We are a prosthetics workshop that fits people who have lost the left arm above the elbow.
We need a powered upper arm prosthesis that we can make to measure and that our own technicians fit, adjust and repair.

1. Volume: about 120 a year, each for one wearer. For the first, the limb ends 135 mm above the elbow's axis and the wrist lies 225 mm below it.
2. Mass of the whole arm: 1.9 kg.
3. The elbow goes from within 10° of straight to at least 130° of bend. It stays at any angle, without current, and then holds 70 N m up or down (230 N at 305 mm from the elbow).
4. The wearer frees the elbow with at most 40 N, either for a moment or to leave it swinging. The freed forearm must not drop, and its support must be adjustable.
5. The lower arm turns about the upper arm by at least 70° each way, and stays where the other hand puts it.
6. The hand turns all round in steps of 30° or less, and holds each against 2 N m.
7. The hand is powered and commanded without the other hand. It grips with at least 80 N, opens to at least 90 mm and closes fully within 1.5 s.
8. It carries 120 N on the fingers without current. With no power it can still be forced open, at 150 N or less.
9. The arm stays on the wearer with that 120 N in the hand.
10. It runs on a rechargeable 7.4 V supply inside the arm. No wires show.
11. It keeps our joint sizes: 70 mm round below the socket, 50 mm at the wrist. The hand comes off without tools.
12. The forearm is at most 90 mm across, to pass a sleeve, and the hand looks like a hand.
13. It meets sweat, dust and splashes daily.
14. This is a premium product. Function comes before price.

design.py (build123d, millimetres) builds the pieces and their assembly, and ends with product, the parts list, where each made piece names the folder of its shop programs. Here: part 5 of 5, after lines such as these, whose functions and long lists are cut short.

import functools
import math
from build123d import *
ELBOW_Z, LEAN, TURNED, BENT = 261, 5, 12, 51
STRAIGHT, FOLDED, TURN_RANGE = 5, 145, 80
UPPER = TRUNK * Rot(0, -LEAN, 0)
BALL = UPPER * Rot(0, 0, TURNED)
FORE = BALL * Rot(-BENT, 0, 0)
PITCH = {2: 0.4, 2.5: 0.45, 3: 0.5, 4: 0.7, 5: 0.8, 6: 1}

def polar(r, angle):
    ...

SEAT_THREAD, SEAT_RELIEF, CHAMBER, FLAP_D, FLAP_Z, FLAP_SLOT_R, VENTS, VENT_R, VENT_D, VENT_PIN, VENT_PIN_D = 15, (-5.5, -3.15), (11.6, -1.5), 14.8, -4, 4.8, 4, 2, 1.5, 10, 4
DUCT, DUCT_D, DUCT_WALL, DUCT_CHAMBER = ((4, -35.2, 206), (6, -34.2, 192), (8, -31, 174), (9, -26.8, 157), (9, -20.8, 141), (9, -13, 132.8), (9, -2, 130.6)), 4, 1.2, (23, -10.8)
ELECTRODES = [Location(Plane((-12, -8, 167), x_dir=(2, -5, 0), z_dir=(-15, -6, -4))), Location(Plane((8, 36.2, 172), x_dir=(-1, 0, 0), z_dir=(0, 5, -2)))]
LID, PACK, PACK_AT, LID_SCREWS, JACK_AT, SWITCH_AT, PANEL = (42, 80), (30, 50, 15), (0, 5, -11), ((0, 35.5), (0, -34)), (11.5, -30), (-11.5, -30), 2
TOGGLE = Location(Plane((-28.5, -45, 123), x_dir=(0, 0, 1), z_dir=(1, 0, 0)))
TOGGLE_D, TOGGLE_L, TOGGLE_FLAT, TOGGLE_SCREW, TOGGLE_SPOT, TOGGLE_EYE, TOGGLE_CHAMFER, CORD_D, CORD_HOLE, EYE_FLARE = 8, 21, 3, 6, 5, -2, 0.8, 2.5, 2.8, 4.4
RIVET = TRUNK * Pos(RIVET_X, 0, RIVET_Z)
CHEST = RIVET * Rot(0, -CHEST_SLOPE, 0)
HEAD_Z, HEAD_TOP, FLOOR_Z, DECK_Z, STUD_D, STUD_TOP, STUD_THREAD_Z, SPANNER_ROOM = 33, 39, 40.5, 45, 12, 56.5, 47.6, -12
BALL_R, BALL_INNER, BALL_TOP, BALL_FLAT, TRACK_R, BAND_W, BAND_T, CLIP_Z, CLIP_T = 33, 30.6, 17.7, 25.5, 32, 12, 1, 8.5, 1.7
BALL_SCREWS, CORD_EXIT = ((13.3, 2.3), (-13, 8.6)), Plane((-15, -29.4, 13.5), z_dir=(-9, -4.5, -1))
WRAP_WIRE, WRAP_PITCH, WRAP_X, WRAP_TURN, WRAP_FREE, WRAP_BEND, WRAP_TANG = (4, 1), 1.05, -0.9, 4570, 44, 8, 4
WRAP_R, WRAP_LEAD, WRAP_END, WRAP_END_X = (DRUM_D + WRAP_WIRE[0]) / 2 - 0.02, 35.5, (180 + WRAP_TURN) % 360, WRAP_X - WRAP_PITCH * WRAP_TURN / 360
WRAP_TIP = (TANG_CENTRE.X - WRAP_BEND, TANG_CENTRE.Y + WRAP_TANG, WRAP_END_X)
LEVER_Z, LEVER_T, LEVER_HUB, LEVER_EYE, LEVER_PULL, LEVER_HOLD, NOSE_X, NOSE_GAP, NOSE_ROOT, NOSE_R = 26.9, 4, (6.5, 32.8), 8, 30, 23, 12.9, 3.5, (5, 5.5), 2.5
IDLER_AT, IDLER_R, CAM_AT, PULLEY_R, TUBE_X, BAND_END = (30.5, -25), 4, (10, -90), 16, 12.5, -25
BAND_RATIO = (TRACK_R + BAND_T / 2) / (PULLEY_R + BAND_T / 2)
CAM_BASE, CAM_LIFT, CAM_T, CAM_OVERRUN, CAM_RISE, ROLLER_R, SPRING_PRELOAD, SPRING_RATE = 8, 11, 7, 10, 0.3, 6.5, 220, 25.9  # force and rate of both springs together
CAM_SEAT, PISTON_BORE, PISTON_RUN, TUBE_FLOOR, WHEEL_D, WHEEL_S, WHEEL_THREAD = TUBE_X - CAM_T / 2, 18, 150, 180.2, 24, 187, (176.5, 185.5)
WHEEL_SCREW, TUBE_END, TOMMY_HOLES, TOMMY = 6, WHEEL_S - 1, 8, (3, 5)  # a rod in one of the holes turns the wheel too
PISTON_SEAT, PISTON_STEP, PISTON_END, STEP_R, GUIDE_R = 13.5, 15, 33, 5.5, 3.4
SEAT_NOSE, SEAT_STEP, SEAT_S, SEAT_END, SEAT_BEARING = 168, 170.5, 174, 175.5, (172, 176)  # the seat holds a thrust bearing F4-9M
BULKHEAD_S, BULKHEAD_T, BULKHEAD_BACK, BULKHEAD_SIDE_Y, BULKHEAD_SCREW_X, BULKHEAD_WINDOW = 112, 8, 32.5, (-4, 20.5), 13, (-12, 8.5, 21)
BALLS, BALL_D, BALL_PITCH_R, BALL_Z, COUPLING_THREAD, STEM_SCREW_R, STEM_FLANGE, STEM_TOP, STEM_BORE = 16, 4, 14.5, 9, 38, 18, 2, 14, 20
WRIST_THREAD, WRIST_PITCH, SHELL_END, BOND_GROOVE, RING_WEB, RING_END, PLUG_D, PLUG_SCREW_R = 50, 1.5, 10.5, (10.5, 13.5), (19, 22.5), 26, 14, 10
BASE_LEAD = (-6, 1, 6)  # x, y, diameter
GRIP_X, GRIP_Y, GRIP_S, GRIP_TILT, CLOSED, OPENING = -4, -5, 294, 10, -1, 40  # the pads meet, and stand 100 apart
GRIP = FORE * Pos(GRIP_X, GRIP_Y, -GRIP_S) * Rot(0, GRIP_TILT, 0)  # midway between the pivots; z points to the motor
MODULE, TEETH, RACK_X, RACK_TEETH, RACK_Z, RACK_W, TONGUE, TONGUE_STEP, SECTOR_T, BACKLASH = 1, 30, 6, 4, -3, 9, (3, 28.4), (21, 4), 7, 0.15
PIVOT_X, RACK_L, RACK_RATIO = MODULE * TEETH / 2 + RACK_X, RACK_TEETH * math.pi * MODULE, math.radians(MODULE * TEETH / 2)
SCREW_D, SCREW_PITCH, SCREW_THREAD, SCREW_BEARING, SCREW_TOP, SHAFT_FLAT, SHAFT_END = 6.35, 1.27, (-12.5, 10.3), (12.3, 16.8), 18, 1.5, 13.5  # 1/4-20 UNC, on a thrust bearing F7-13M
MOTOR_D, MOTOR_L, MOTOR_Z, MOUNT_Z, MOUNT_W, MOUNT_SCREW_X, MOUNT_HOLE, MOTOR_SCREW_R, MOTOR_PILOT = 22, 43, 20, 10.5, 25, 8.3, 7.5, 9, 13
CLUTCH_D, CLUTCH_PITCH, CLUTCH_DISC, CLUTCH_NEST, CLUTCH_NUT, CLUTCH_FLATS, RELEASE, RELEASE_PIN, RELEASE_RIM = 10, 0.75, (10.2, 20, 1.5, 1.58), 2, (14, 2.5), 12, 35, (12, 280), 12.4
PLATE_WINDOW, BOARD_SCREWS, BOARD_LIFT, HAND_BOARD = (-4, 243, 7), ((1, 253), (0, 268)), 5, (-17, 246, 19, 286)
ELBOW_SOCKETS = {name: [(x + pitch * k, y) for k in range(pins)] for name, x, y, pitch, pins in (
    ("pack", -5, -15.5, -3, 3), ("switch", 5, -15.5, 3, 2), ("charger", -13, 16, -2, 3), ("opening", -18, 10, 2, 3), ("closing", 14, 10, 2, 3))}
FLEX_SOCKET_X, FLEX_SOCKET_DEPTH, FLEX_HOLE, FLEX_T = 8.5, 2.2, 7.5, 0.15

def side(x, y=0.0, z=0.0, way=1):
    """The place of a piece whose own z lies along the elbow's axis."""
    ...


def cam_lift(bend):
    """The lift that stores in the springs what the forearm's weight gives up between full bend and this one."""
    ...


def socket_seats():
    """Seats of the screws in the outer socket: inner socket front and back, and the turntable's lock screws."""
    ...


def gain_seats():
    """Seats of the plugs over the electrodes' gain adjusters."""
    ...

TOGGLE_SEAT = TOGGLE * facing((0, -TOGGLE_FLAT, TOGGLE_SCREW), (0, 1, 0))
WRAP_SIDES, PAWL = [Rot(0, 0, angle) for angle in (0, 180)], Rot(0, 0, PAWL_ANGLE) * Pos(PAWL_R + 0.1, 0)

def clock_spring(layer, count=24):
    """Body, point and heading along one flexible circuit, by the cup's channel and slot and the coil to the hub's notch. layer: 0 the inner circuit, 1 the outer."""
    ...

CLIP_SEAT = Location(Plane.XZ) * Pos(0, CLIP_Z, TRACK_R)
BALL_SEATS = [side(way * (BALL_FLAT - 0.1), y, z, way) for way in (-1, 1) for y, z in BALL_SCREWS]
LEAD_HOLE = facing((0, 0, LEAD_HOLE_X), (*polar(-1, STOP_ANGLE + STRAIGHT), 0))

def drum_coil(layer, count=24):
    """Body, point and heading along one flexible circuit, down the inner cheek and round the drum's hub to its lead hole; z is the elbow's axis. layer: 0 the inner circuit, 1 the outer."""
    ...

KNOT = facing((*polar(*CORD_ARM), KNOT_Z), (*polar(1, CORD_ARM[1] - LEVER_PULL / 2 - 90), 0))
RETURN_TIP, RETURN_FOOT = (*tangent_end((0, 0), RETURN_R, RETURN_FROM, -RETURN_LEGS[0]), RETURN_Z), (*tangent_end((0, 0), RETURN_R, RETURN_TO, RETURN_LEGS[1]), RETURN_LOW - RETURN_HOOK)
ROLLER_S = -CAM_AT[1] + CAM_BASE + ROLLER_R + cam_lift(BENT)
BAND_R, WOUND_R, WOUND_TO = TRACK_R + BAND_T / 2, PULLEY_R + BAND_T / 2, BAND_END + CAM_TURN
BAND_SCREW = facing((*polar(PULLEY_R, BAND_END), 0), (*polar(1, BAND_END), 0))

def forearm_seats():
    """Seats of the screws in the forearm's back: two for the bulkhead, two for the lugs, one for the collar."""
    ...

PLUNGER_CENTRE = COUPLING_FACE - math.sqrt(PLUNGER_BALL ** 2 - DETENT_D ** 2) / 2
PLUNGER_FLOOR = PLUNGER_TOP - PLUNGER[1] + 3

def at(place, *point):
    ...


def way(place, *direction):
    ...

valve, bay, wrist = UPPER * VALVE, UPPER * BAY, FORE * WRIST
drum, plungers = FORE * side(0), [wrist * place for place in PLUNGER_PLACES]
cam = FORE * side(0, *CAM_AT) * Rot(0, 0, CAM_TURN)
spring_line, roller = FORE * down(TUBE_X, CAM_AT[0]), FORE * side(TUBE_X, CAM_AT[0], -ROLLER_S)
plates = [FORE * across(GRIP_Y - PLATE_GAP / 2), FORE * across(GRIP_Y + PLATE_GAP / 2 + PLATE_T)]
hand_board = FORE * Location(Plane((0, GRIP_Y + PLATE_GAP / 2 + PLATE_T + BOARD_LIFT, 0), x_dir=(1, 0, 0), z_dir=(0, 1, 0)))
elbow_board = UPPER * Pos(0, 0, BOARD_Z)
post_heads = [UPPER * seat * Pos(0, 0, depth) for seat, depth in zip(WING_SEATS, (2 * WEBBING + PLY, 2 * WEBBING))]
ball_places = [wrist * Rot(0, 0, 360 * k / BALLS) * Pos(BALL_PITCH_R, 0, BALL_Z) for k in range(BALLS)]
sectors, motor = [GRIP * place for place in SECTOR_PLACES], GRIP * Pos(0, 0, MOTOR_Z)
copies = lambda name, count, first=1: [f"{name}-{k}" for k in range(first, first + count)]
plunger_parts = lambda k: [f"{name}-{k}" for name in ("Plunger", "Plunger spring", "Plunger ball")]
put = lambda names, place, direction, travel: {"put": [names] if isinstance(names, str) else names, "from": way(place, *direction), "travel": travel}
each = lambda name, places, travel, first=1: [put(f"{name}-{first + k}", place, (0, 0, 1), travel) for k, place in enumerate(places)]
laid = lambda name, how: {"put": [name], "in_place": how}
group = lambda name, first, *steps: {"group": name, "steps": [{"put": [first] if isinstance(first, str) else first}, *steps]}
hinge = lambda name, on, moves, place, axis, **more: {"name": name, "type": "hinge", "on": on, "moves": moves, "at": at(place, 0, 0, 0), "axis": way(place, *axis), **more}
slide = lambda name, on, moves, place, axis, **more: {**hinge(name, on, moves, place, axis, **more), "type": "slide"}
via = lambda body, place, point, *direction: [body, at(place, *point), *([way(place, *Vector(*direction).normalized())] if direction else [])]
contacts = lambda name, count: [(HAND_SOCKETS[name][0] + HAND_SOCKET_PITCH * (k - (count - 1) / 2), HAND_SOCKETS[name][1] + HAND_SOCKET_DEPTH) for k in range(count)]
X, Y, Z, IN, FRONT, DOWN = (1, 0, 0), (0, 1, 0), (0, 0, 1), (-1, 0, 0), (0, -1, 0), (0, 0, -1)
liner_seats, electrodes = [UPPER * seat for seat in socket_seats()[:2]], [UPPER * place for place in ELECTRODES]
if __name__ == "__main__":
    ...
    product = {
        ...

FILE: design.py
        "joints": [
            hinge("upper arm turn", "socket", "ball", UPPER * Pos(0, 0, DECK_Z - 1), Z, range=[-TURN_RANGE - TURNED, TURN_RANGE - TURNED], holds_by=["Thrust washer-1", "Turntable-1"]),
            hinge("lock", "ball", "lever", BALL * Pos(0, 0, LEVER_Z + LEVER_T / 2), DOWN, range=[0, LEVER_PULL]),
            hinge("elbow", "ball", "forearm", BALL, IN, range=[STRAIGHT - BENT, FOLDED - BENT], holds_by=["Wrap spring-1", "Lock drum-1"]),
            hinge("idler", "forearm", "idler", FORE * side(0, *IDLER_AT), DOWN),
            hinge("balancer cam", "forearm", "cam", cam, DOWN),
            slide("balancer piston", "forearm", "piston", spring_line * Pos(0, 0, 121), Z, range=[-cam_lift(BENT), CAM_LIFT - cam_lift(BENT)]),
            hinge("cam roller", "piston", "roller", roller, Z),
            {"name": "assistance", "type": "screw", "on": "forearm", "moves": "handwheel", "at": at(spring_line, 0, 0, TUBE_FLOOR + 3), "axis": way(spring_line, *Z), "pitch": PITCH[WHEEL_SCREW], "range": [-360, 1440]},
            hinge("wrist", "forearm", "hand", wrist * Pos(0, 0, BALL_Z), Z, holds_by=["Plunger ball-1", "Coupling-1"]),
            *[slide(f"ratchet {k}", "hand", f"ratchet ball {k}", place * Pos(0, 0, PLUNGER_CENTRE), DOWN, range=[0, 1.2]) for k, place in enumerate(plungers, 1)],
            hinge("grip", "hand", "fingers", sectors[0], Z, range=[CLOSED, OPENING]),
            slide("rack", "hand", "rack", GRIP * Pos(0, 0, RACK_Z + RACK_L / 2), DOWN, range=[CLOSED * RACK_RATIO, OPENING * RACK_RATIO]),
            hinge("lead screw", "hand", "screw", GRIP * Pos(0, 0, sum(SCREW_BEARING) / 2), Z),
            hinge("thumb", "hand", "thumb sector", sectors[1], Z, range=[CLOSED, OPENING]),
            hinge("thumb release", "thumb sector", "thumb", sectors[1], Z, range=[0, RELEASE], holds_by=["Thumb-1", "Thumb sector-1"])],
        "stops": [
            *[{"joint": "upper arm turn", "at": w * TURN_RANGE - TURNED, "between": ["Stop pin-1", "Turntable-1"]} for w in (-1, 1)],
            *[{"joint": "lock", "at": angle, "between": ["Lock lever-1", "Stop pin-1"]} for angle in (0, LEVER_PULL)],
            {"joint": "elbow", "at": STRAIGHT - BENT, "between": ["Stop pin-2", "Bumper-1"]}, {"joint": "elbow", "at": FOLDED - BENT, "between": ["Stop pin-2", "Cheek-2"]},
            {"joint": "grip", "at": OPENING, "between": ["Finger pin-1", "Thumb side plate-1"]},
            *[{"joint": "thumb release", "at": angle, "between": ["Thumb pin-1", "Thumb sector-1"]} for angle in (0, RELEASE)]],
        "couples": [
            {"follows": "balancer cam", "drive": "elbow", "ratio": BAND_RATIO, "cable": True},
            {"follows": "rack", "drive": "grip", "ratio": RACK_RATIO, "between": ["Rack nut-1", "Finger sector-1"]},
            {"follows": "lead screw", "drive": "rack", "ratio": 360 / SCREW_PITCH, "between": ["Lead screw-1", "Rack nut-1"]},
            {"follows": "thumb", "drive": "rack", "ratio": 1 / RACK_RATIO, "between": ["Thumb sector-1", "Rack nut-1"]}],
        "followers": [{"joint": "balancer piston", "between": ["Roller-1", "Cam-1"], "toward": -1},
                      *[{"joint": f"ratchet {k}", "between": [f"Plunger ball-{k}", "Coupling-1"], "toward": -1} for k in (1, 2)]],
        "springs": [
            {"copy": "Balance spring-1", "from": ["piston", at(spring_line, 0, 0, ROLLER_S + PISTON_SEAT)], "to": ["handwheel", at(spring_line, 0, 0, SEAT_S)]},
            {"copy": "Inner balance spring-1", "from": ["piston", at(spring_line, 0, 0, ROLLER_S + PISTON_STEP)], "to": ["handwheel", at(spring_line, 0, 0, SEAT_STEP)]},
            {"copy": "Lever spring-1", "from": ["ball", at(BALL, *RETURN_TIP)], "to": ["lever", at(BALL, *RETURN_FOOT)]},
            # At rest each tang stands NOSE_GAP off the lever's nose, so that the coils keep their whole grip under load.
            *[{"copy": f"Wrap spring-{k}", "from": ["ball", at(BALL * place, WRAP_X, -WRAP_R, WRAP_LEAD)], "to": ["lever", at(BALL * place * side(0), *WRAP_TIP)]} for k, place in enumerate(WRAP_SIDES, 1)],
            *[{"copy": f"Plunger spring-{k}", "from": ["hand", at(place, 0, 0, PLUNGER_FLOOR)], "to": [f"ratchet ball {k}", at(place, 0, 0, PLUNGER_CENTRE - 2)]} for k, place in enumerate(plungers, 1)]],
        "bends": [["Pawl-1", "Lock lever-1"]],
        # The band's far end is screwed to the pulley, which turns in the forearm. The glove stretches with the grip, and its cuff stays on the forearm
        "slings": [["Band-1", "ball", "forearm"], ["Glove-1", "thumb", "fingers"]],
        "drives": [{"joint": "grip", "by": ["Gear motor-1", "Motor shaft-1"], "rated": 3.5, "peak": 13.9, "speed": 34}],
        "tools": [{"on": "Index finger-1", "at": at(FORE, -20, GRIP_Y, -350), "payload_kg": 12.2}],
        "carries": [{"on": ["Index finger-1", "Middle finger-1"], "newtons": 120}],
        # One rail: 7.4 V from the pack, 0.1 A at rest and 3.8 A at the end of a grip, through the elbow board's 4 A fuse and the main switch.
        # A regulated 10 V supply in the charging socket feeds the board's charger, which gives 0.3 A and watches the pack's thermistor; the socket's contact cuts the rail meanwhile.
        # The two electrodes take the rail from the elbow board and give back 0 to 3 V. Rail and both signals cross turntable and elbow in
        # flexible circuits, and the wrist by the coaxial plug. The hand board's H-bridge drives the gear motor and limits its current and its time.
        # The elbow has no motor or encoder, its lock is worked by the cord, and the main switch is the only stop.
        # Every lead to the elbow board has a keyed plug, and slack to draw elbow, lid or inner socket out; the flexible circuits have a loop behind the coaxial plug.
        # The one with the plus has 9 ways and the one with the minus 10, at both ends, so they cannot be swapped.
        "cables": [
            {"d": CORD_D, "finish": "#f2f2f2 fabric", "through": [  # lock cord
                via("lever", BALL * KNOT, (0, 0, -2.5), *Z), via("lever", BALL * KNOT, (0, 0, 3), *Z), via("ball", BALL, (0, -25, 16)), via("ball", BALL * Location(CORD_EXIT), (0, 0, -1.5), *Z),
                *[via("socket", UPPER, p) for p in ((-18, -39.5, 12), (-32, -43, 9), (-43, -42, 17), (-44, -42, 32), (-39, -43, 61), (-32, -45, 86), (-30.5, -45, 108))],
                via("socket", UPPER * TOGGLE, (-4, 0, TOGGLE_EYE), *X), via("socket", UPPER * TOGGLE, (4, 0, TOGGLE_EYE), *X),
                *[via("socket", UPPER, p) for p in ((-38.5, -45, 136), (-46.5, -42, 127), (-47, -39, 114))]]},
            {"d": BAND_T, "finish": "#eadfc4 fabric", "through": [  # the line of the band's pull, from the idler to the pulley
                *[via("forearm", FORE * side(0, *IDLER_AT), (*polar(IDLER_R + BAND_T / 2, a), 0), *polar(1, a - 90), 0) for a in (60, 0)],
                via("forearm", FORE * side(0, *CAM_AT), (WOUND_R, 0, 0), *FRONT), *[via("cam", cam, (*polar(WOUND_R, BAND_END + a), 0), *polar(1, BAND_END + a - 90), 0) for a in (80, 40, 12)]]},
            *[{"d": 1.4, "finish": colour, "through": [  # pack, main switch and charging socket to the elbow board
                via("socket", bay, start, *DOWN), *[via("socket", UPPER, (pin[0] + dx, y, z)) for dx, y, z in loop], via("socket", elbow_board, (*pin, 1.6), *DOWN)]}
              for name, colours, starts, loop in (
                ("pack", ("red rubber", "black rubber", "white rubber"), [(x, -12, PACK_AT[2]) for x in (-3, 0, 3)], ((8, 10, 94), (7, 4, 111), (4, -10, 116), (1, -22, 105), (0, -17, 82))),
                ("switch", ("red rubber", "red rubber"), [(SWITCH_AT[0] + x, SWITCH_AT[1], -12) for x in (1.5, -1.5)], ((7, 10, 76), (8, 6, 98), (7, -6, 110), (3, -20, 100), (0, -16.5, 80))),
                ("charger", ("red rubber", "black rubber", "blue rubber"), [(JACK_AT[0] + x, JACK_AT[1], -11) for x in (-1.8, 0, 1.8)], ((9, 17, 71), (6, 8, 74), (1, -6, 84), (-1, -6, 102), (-1, 8, 106), (0, 15, 86))))
              for colour, start, pin in zip(colours, starts, ELBOW_SOCKETS[name])],
            *[{"d": 1.2, "finish": "grey rubber", "through": [  # electrode leads, three cores
                via("socket", UPPER * place, (0, -6, 6.5), *Z), via("socket", UPPER * place, (0, -12, 11.5)), via("socket", UPPER * place, (0, -26, 9.5)), *[via("socket", UPPER, p) for p in loop],
                via("socket", elbow_board, (*spot, 16)), via("socket", elbow_board, (*spot, 1.6), *DOWN)]}
              for place, spot, loop in zip(ELECTRODES, (ELBOW_SOCKETS["opening"][1], ELBOW_SOCKETS["closing"][1]), (
                ((-16, -12, 116), (-20, -20, 100), (-22, -18, 80), (-28, -6, 76), (-31, 0, 92), (-27, 4, 106), (-19, 9, 96)),
                ((8, 14, 128), (18, 4, 114), (24, -14, 102), (25, -16, 82), (30, -4, 77), (33, 2, 92), (28, 7, 103), (19, 9, 94))))],
            *[{"d": FLEX_T, "finish": "#c8822a plastic", "through": [  # two flexible circuits, each with one side of the rail and one signal
                via("socket", elbow_board, (w * (FLEX_SOCKET_X - FLEX_SOCKET_DEPTH), 0, 2.6), -w, 0, 0), via("socket", elbow_board, (w * 4, 0, 2.6), -w, 0, 0), via("socket", elbow_board, (w, 0, 1), *DOWN),
                *[via(body, UPPER, point, *heading) for body, point, heading in clock_spring(layer)], *[via("ball", BALL, (0, u, z), *DOWN) for z in (STUD_TOP, 28)],
                *[via("ball", BALL, (x, y + u, z)) for x, y, z in ((-4, -2, 24), (-12.5, -8, 23))], *[via(body, BALL * side(0), point, *heading) for body, point, heading in drum_coil(layer)],
                via("forearm", drum * LEAD_HOLE, (0, u, 7), *DOWN), via("forearm", drum * LEAD_HOLE, (0, u, 5), *DOWN),
                *[via("forearm", FORE, (x, u, 1.5), *IN) for x in (-15, -28)], *[via("forearm", FORE, (-32.4, u, z), *DOWN) for z in (-3, -9)],
                *[via("forearm", FORE, (x, y + u, z)) for x, y, z in ((-31.3, 11, -25), (-32, 13, -52), (-28, 12, -68), (-21, 18, -80), (-17, 18, -96), (*BULKHEAD_WINDOW[:2], -116))],
                *[via("forearm", FORE, (x + u, y, z)) for x, y, z in ((-13, 10, -150), (-14, 4, -176), (-12, -10, -168), (-9, -8, -146), (-5, -4, -160), (-4, -3, -184))],
                via("forearm", wrist, (-3, 4 * u - 2, RING_END), *DOWN)]} for w, u, layer in ((-1, 0.45, 1), (1, -0.45, 0))],
            *[{"d": 1, "finish": colour, "through": [  # coaxial socket to hand board: the rail and the two signals
                via("hand", wrist, (BASE_LEAD[0] + u, BASE_LEAD[1] + v, 3), *DOWN), via("hand", wrist, (BASE_LEAD[0] + u, BASE_LEAD[1] + v, -6), *DOWN),
                via("hand", plates[1], (PLATE_WINDOW[0] + u, -PLATE_WINDOW[1] + v, 2), *DOWN), via("hand", hand_board, ((x + 2 * PLATE_WINDOW[0]) / 3, 242 - v, -1), *Z),
                via("hand", hand_board, (x, 247, 2.6), *Y), via("hand", hand_board, (x, y, 2.2), *Y)]}
              for colour, (x, y), (u, v) in zip(("yellow rubber", "white rubber", "black rubber", "red rubber"), contacts("wrist", 4), ((-0.7, -0.7), (-0.7, 0.7), (0.7, -0.7), (0.7, 0.7)))],

            *[{"d": 1, "finish": colour, "through": [  # hand board to motor
                via("hand", hand_board, (x, y, 2.2), *FRONT), via("hand", hand_board, (x, 246, 2.6), *FRONT), via("hand", hand_board, (x + 3, 240.5, -3), *DOWN), via("hand", motor, (*polar(MOTOR_D / 2, angle), MOTOR_L - 4))]}
              for colour, (x, y), angle in zip(("red rubber", "black rubber"), contacts("motor", 2), (55, 35))]],
        "order": [
            *[group(f"wrap spring {k}", f"Wrap spring-{k}", put(f"Spring stud-{k}", BALL, Z, 8)) for k in (1, 2)],
            group("inner socket", "Inner socket-1", *each("Insert M4", liner_seats, 8), put("Valve housing-1", valve, Z, 9), *each("Electrode mount", electrodes, 12), *each("Electrode", electrodes, 14)),
            group("valve cap", "Valve cap-1", put("Vent pin-1", valve, Z, 12), put(["Valve flap-1", "Cap O-ring-1"], valve, DOWN, 12), put("Valve seat-1", valve, DOWN, 7)),
            group("lid", "Battery lid-1", put(["Charging socket-1", "Main switch-1"], bay, Z, 24), put(["Charging socket nut-1", "Main switch nut-1"], bay, DOWN, 14), put(["Switch cap-1", "Charging plug-1"], bay, Z, 14)),
            group("inner cheek", "Cheek-1", put("Bush-1", BALL, X, 10)),
            group("outer cheek", "Cheek-2", put("Bush-2", BALL, IN, 12), put("Bumper-1", BALL, X, 5)),
            group("head", "Frame head-1", put(["Stop pin-1", "Washer dowel-1", "Stud sleeve-1"], BALL, Z, 32), put("Pawl-1", BALL, DOWN, 9), put("Pawl stud-1", BALL, DOWN, 15),
                  put("Lever spring-1", BALL, DOWN, 10), put("Lock lever-1", BALL, DOWN, 10), put("Circlip-1", BALL, DOWN, 4)),
            group("ball", "Ball-1", put("Insert M3-3", BALL * CLIP_SEAT, Z, 6)),
            group("outer arm", "Outer side arm-1", put(["Cam bearing outer-2", "Cam bearing inner-2"], FORE, X, 6), put(copies("Yoke dowel", 2, 3), FORE, IN, 6), put("Shell lug-2", FORE, IN, 18)),
            group("inner arm", "Inner side arm-1", put(["Cam bearing outer-1", "Cam bearing inner-1"], FORE, IN, 6), put(copies("Yoke dowel", 2), FORE, X, 6), put("Shell lug-1", FORE, X, 18)),
            group("yoke", "Idler yoke-1", put("Idler-1", FORE, Z, 8), put("Idler pin-1", FORE, X, 22)),
            group("cam", "Camshaft-1", put("Cam-1", FORE, X, 22), put("Band pulley-1", FORE, IN, 40), put("Cam dowel-1", FORE, X, 18)),
            group("roller", "Roller-1", put("Needle cage-1", FORE, X, 8)),
            group("piston", "Piston-1", put("@roller", FORE, Z, 18), put("Roller pin-1", FORE, X, 14)),
            group("seat", "Spring seat-1", put("Wheel bearing-1", FORE, DOWN, 6)),
            group("balancer", "Spring tube-1", put("Handwheel-1", FORE, DOWN, 16), put("@seat", FORE, Z, 70), put("Balance spring-1", FORE, Z, 67), put("Inner balance spring-1", FORE, Z, 67),
                  put("@piston", FORE, Z, 40)),
            group("collar", "Collar-1", put("Insert M3-4", FORE, Y, 6), put("Balancer cover-1", FORE, Y, 50)),
            group("forearm", "Forearm shell-1", put("Wrist ring-1", FORE, DOWN, 24)),
            group("elbow", "Lock drum-1", put("Stop pin-2", BALL, X, 18), put("Axle sleeve-1", drum * LEAD_HOLE, Z, 16), put("@wrap spring 1", BALL, IN, 35), put("@wrap spring 2", BALL, X, 35),
                  # The flexible circuits are threaded through the axle's sleeve and wound into the drum's pocket before the inner cheek closes it.
                  put("@outer cheek", BALL, X, 16), put("@inner cheek", BALL, IN, 16), put("@head", BALL, Z, 26), put(copies("Cheek screw", 4), BALL, Z, 16),
                  put(copies("Spring nut", 2), BALL, Z, 5), put("Thrust washer-1", BALL, Z, 18),
                  put("@ball", BALL, DOWN, 50), *each("Sunk screw M3x6", [BALL * seat for seat in BALL_SEATS], 8),
                  put("Turntable-1", BALL, Z, 40), put("Keyed washer-1", BALL, Z, 14), put("Disc spring-1", BALL, Z, 12), put("Friction nut-1", BALL, Z, 10),
                  # With the turntable at the middle of its range, the tails are threaded through hub and cup, and the cup is turned twice round before it drops onto the spacers.
                  put(copies("Tall spacer", 2), UPPER, Z, 10), put("Flex hub-1", BALL, Z, 10), put("Flex cup-1", UPPER, Z, 10), put("Elbow board-1", UPPER, Z, 10), put(copies("Cup screw", 2), UPPER, Z, 12),
                  put("@outer arm", FORE, X, 60), put("@yoke", FORE, IN, 60), put("@cam", FORE, IN, 10), put("@inner arm", FORE, IN, 10), put("Axle screw-1", FORE, IN, 10), put("Axle screw-2", FORE, X, 10), put("Screw sleeve-1", FORE, IN, 10),
                  laid("Band-1", "threaded"), put("Band washer-1", cam * BAND_SCREW, Z, 4), put("Band screw-1", cam * BAND_SCREW, Z, 10), put("Band clip-1", BALL * CLIP_SEAT, Z, 6), put("Clip screw-1", BALL * CLIP_SEAT, Z, 8),
                  put("Bulkhead-1", FORE, DOWN, 12), put(copies("Sunk screw M3x8", 2, 3), FORE, X, 10), put(copies("Sunk screw M3x8", 2), FORE, IN, 10), put("@balancer", FORE, DOWN, 26),
                  put("@forearm", FORE, DOWN, 215), *each("Shell screw", [FORE * seat for seat in forearm_seats()[:2]], 15), *each("Lug screw", [FORE * seat for seat in forearm_seats()[2:4]], 18),
                  put("@collar", FORE, FRONT, 70), put("Collar screw-1", FORE * forearm_seats()[-1], Z, 15),
                  put("Coaxial plug-1", wrist, DOWN, 24), put(copies("Plug screw", 2), wrist, DOWN, 20)),
            group("fingers", "Finger sector-1", put("Pivot bush-1", GRIP, Y, 18), put("Index finger-1", GRIP, FRONT, 10), put("Middle finger-1", GRIP, Y, 10)),
            group("clutch bush", "Clutch bush-1", *[put(f"Clutch spring-{k}", sectors[1], Z, 20) for k in (2, 1)]),
            group("thumb", "Thumb-1", put("Thumb sector-1", GRIP, Z, 30), put("Thumb pin-1", GRIP, Y, 14), put("@clutch bush", sectors[1], DOWN, 20), *[put(f"Clutch spring-{k}", sectors[1], Z, 7) for k in (3, 4)],
                  put("Clutch nut-1", sectors[1], Z, 5)),
            group("drive", "Motor mount-1", put("Screw bearing-1", GRIP, Z, 10), put("Lead screw-1", GRIP, Z, 34), put("Screw washer-1", GRIP, Z, 4), put(["Gear motor-1", "Motor shaft-1"], GRIP, Z, 9),
                  put(copies("Motor screw", 2), GRIP, DOWN, 14), put("Rack nut-1", GRIP, DOWN, 24)),
            group("stem", "Wrist stem-1", put("Coaxial socket-1", wrist, Z, 13)),
            group("coupling", "Coupling-1", put("Coupling key-1", wrist, Y, 6)),
            group("hand", "Board side plate-1", put("Plate sleeve-1", GRIP, Y, 5), put("@drive", GRIP, FRONT, 10), put(copies("Plate screw", 2, 3), GRIP, Y, 10), put("Thumb side plate-1", GRIP, FRONT, 6), put(copies("Plate screw", 2), GRIP, FRONT, 10),
                  put("@thumb", GRIP, IN, 25), put("Pivot pin-2", GRIP, FRONT, 32), put("@fingers", GRIP, X, 25), put(["Pivot pin-1", "Finger pin-1"], GRIP, FRONT, 32),
                  put("Hand base-1", wrist, Z, 5), put([*copies("Foot screw", 4), "Base sleeve-1"], wrist, Z, 12), put("@stem", wrist, Z, 5), put(copies("Stem screw", 3), wrist, Z, 10),
                  put("Coupling nut-1", wrist, Z, 15), put("@coupling", wrist, Z, 14),
                  *[{"put": [f"Wrist ball-{k + 1}"], "path": [way(place, 1.3, 0, 0.75), way(place, 0, 0, 10)],
                     "aside": {name: way(wrist, 0, 0, -1.2) for name in ("Coupling-1", "Coupling key-1", "Coupling nut-1")}} for k, place in enumerate(ball_places)],
                  put("Ball retainer-1", wrist, Z, 10), put("Race shim-1", wrist, Z, 9), put("Race ring-1", wrist, Z, 9), *[put(plunger_parts(k), wrist, DOWN, 10) for k in (1, 2)],
                  put(copies("Short spacer", 2), GRIP, Y, 5), put("Hand board-1", GRIP, Y, 5), put(copies("Board screw", 2), GRIP, Y, 7),
                  laid("Inner hand-1", "opened"), laid("Finger sleeve-1", "opened"), laid("Thumb sleeve-1", "opened")),
            {"put": ["Outer socket-1"]}, put("Lamination ring-1", UPPER, DOWN, 32), *each("Insert M3", [bay, bay], 6), put("Insert M2.5-1", UPPER * TOGGLE_SEAT, Z, 6),
            {**put("@inner socket", UPPER, (-1, 0, 0.6), 120), "turn": {"at": at(UPPER, -135, 0, 204), "axis": way(UPPER, *FRONT), "angle": 60}}, *each("Socket screw", liner_seats, 10),
            *each("Gain plug", [UPPER * seat for seat in gain_seats()], 6), put("@valve cap", valve, Z, 14), put("Lid seal-1", bay, Z, 24), put("Battery pad-1", bay, Z, 24), put("Battery collar-1", bay, Z, 24), put("Battery-1", bay, Z, 24), put("@lid", bay, Z, 24), put(copies("Sunk screw M3x10", 2), bay, Z, 16),
            put("Cord fitting-1", UPPER * TOGGLE_SEAT, Z, 5), put("Fitting screw-1", UPPER * TOGGLE_SEAT, Z, 12),
            # All leads now hang out of the ring, and are plugged in before the elbow is pushed home.
            put("@elbow", UPPER, DOWN, 50), *each("Turntable lock screw", [UPPER * seat for seat in socket_seats()[2:]], 16),
            laid("Window cover-1", "opened"), put("@hand", FORE, DOWN, 16), laid("Glove-1", "opened"),
            group("shoulder strap", "Shoulder strap-1", put("Shoulder pad-1", RIVET, X, 45)), put("@shoulder strap", RIVET, Z, 45),
            group("chest strap", "Strap ring-1", laid("Front tab-1", "threaded"), laid("Chest strap-1", "threaded"), put("Loop tape-1", CHEST, Z, 45), put("Hook tape-1", CHEST, Z, 45),
                  put("Underarm pad-1", CHEST, DOWN, 45)), put("@chest strap", CHEST, IN, 35),
            *each("Binding post", post_heads, 8), put("Post screw-1", RIVET, Y, 7), put("Post screw-2", RIVET, FRONT, 7)],
        "show": [
            {"move": {"lock": LEVER_PULL, "grip": 20}, "seconds": 0.8},
            {"move": {"elbow": -25, "upper arm turn": 25}, "seconds": 1},
            {"move": {"grip": 4}, "seconds": 0.6},
            {"move": {"elbow": 70, "upper arm turn": -15, "wrist": 70}, "seconds": 1.6},
            {"move": {"elbow": 25, "upper arm turn": -50, "wrist": -40}, "seconds": 1.2},
            {"move": {"lock": 0, "grip": 18}, "seconds": 0.6},
            {"move": {"elbow": 0, "upper arm turn": 0, "wrist": 0, "grip": 0}, "seconds": 1.1}],
        "spec": {"grams": 1900, "volts": 7.4, "loads": [{"joint": "elbow", "newton_metres": 70}],
                 "flows": [{"of": "air", "bar": 0.2, "in": at(UPPER * Pos(*DUCT[-1]), 0, 0, 2), "out": at(valve, VENT_R, 0, FLAP_Z - 1), "bore": 1}]},  # from the cup's end to the flap
    }
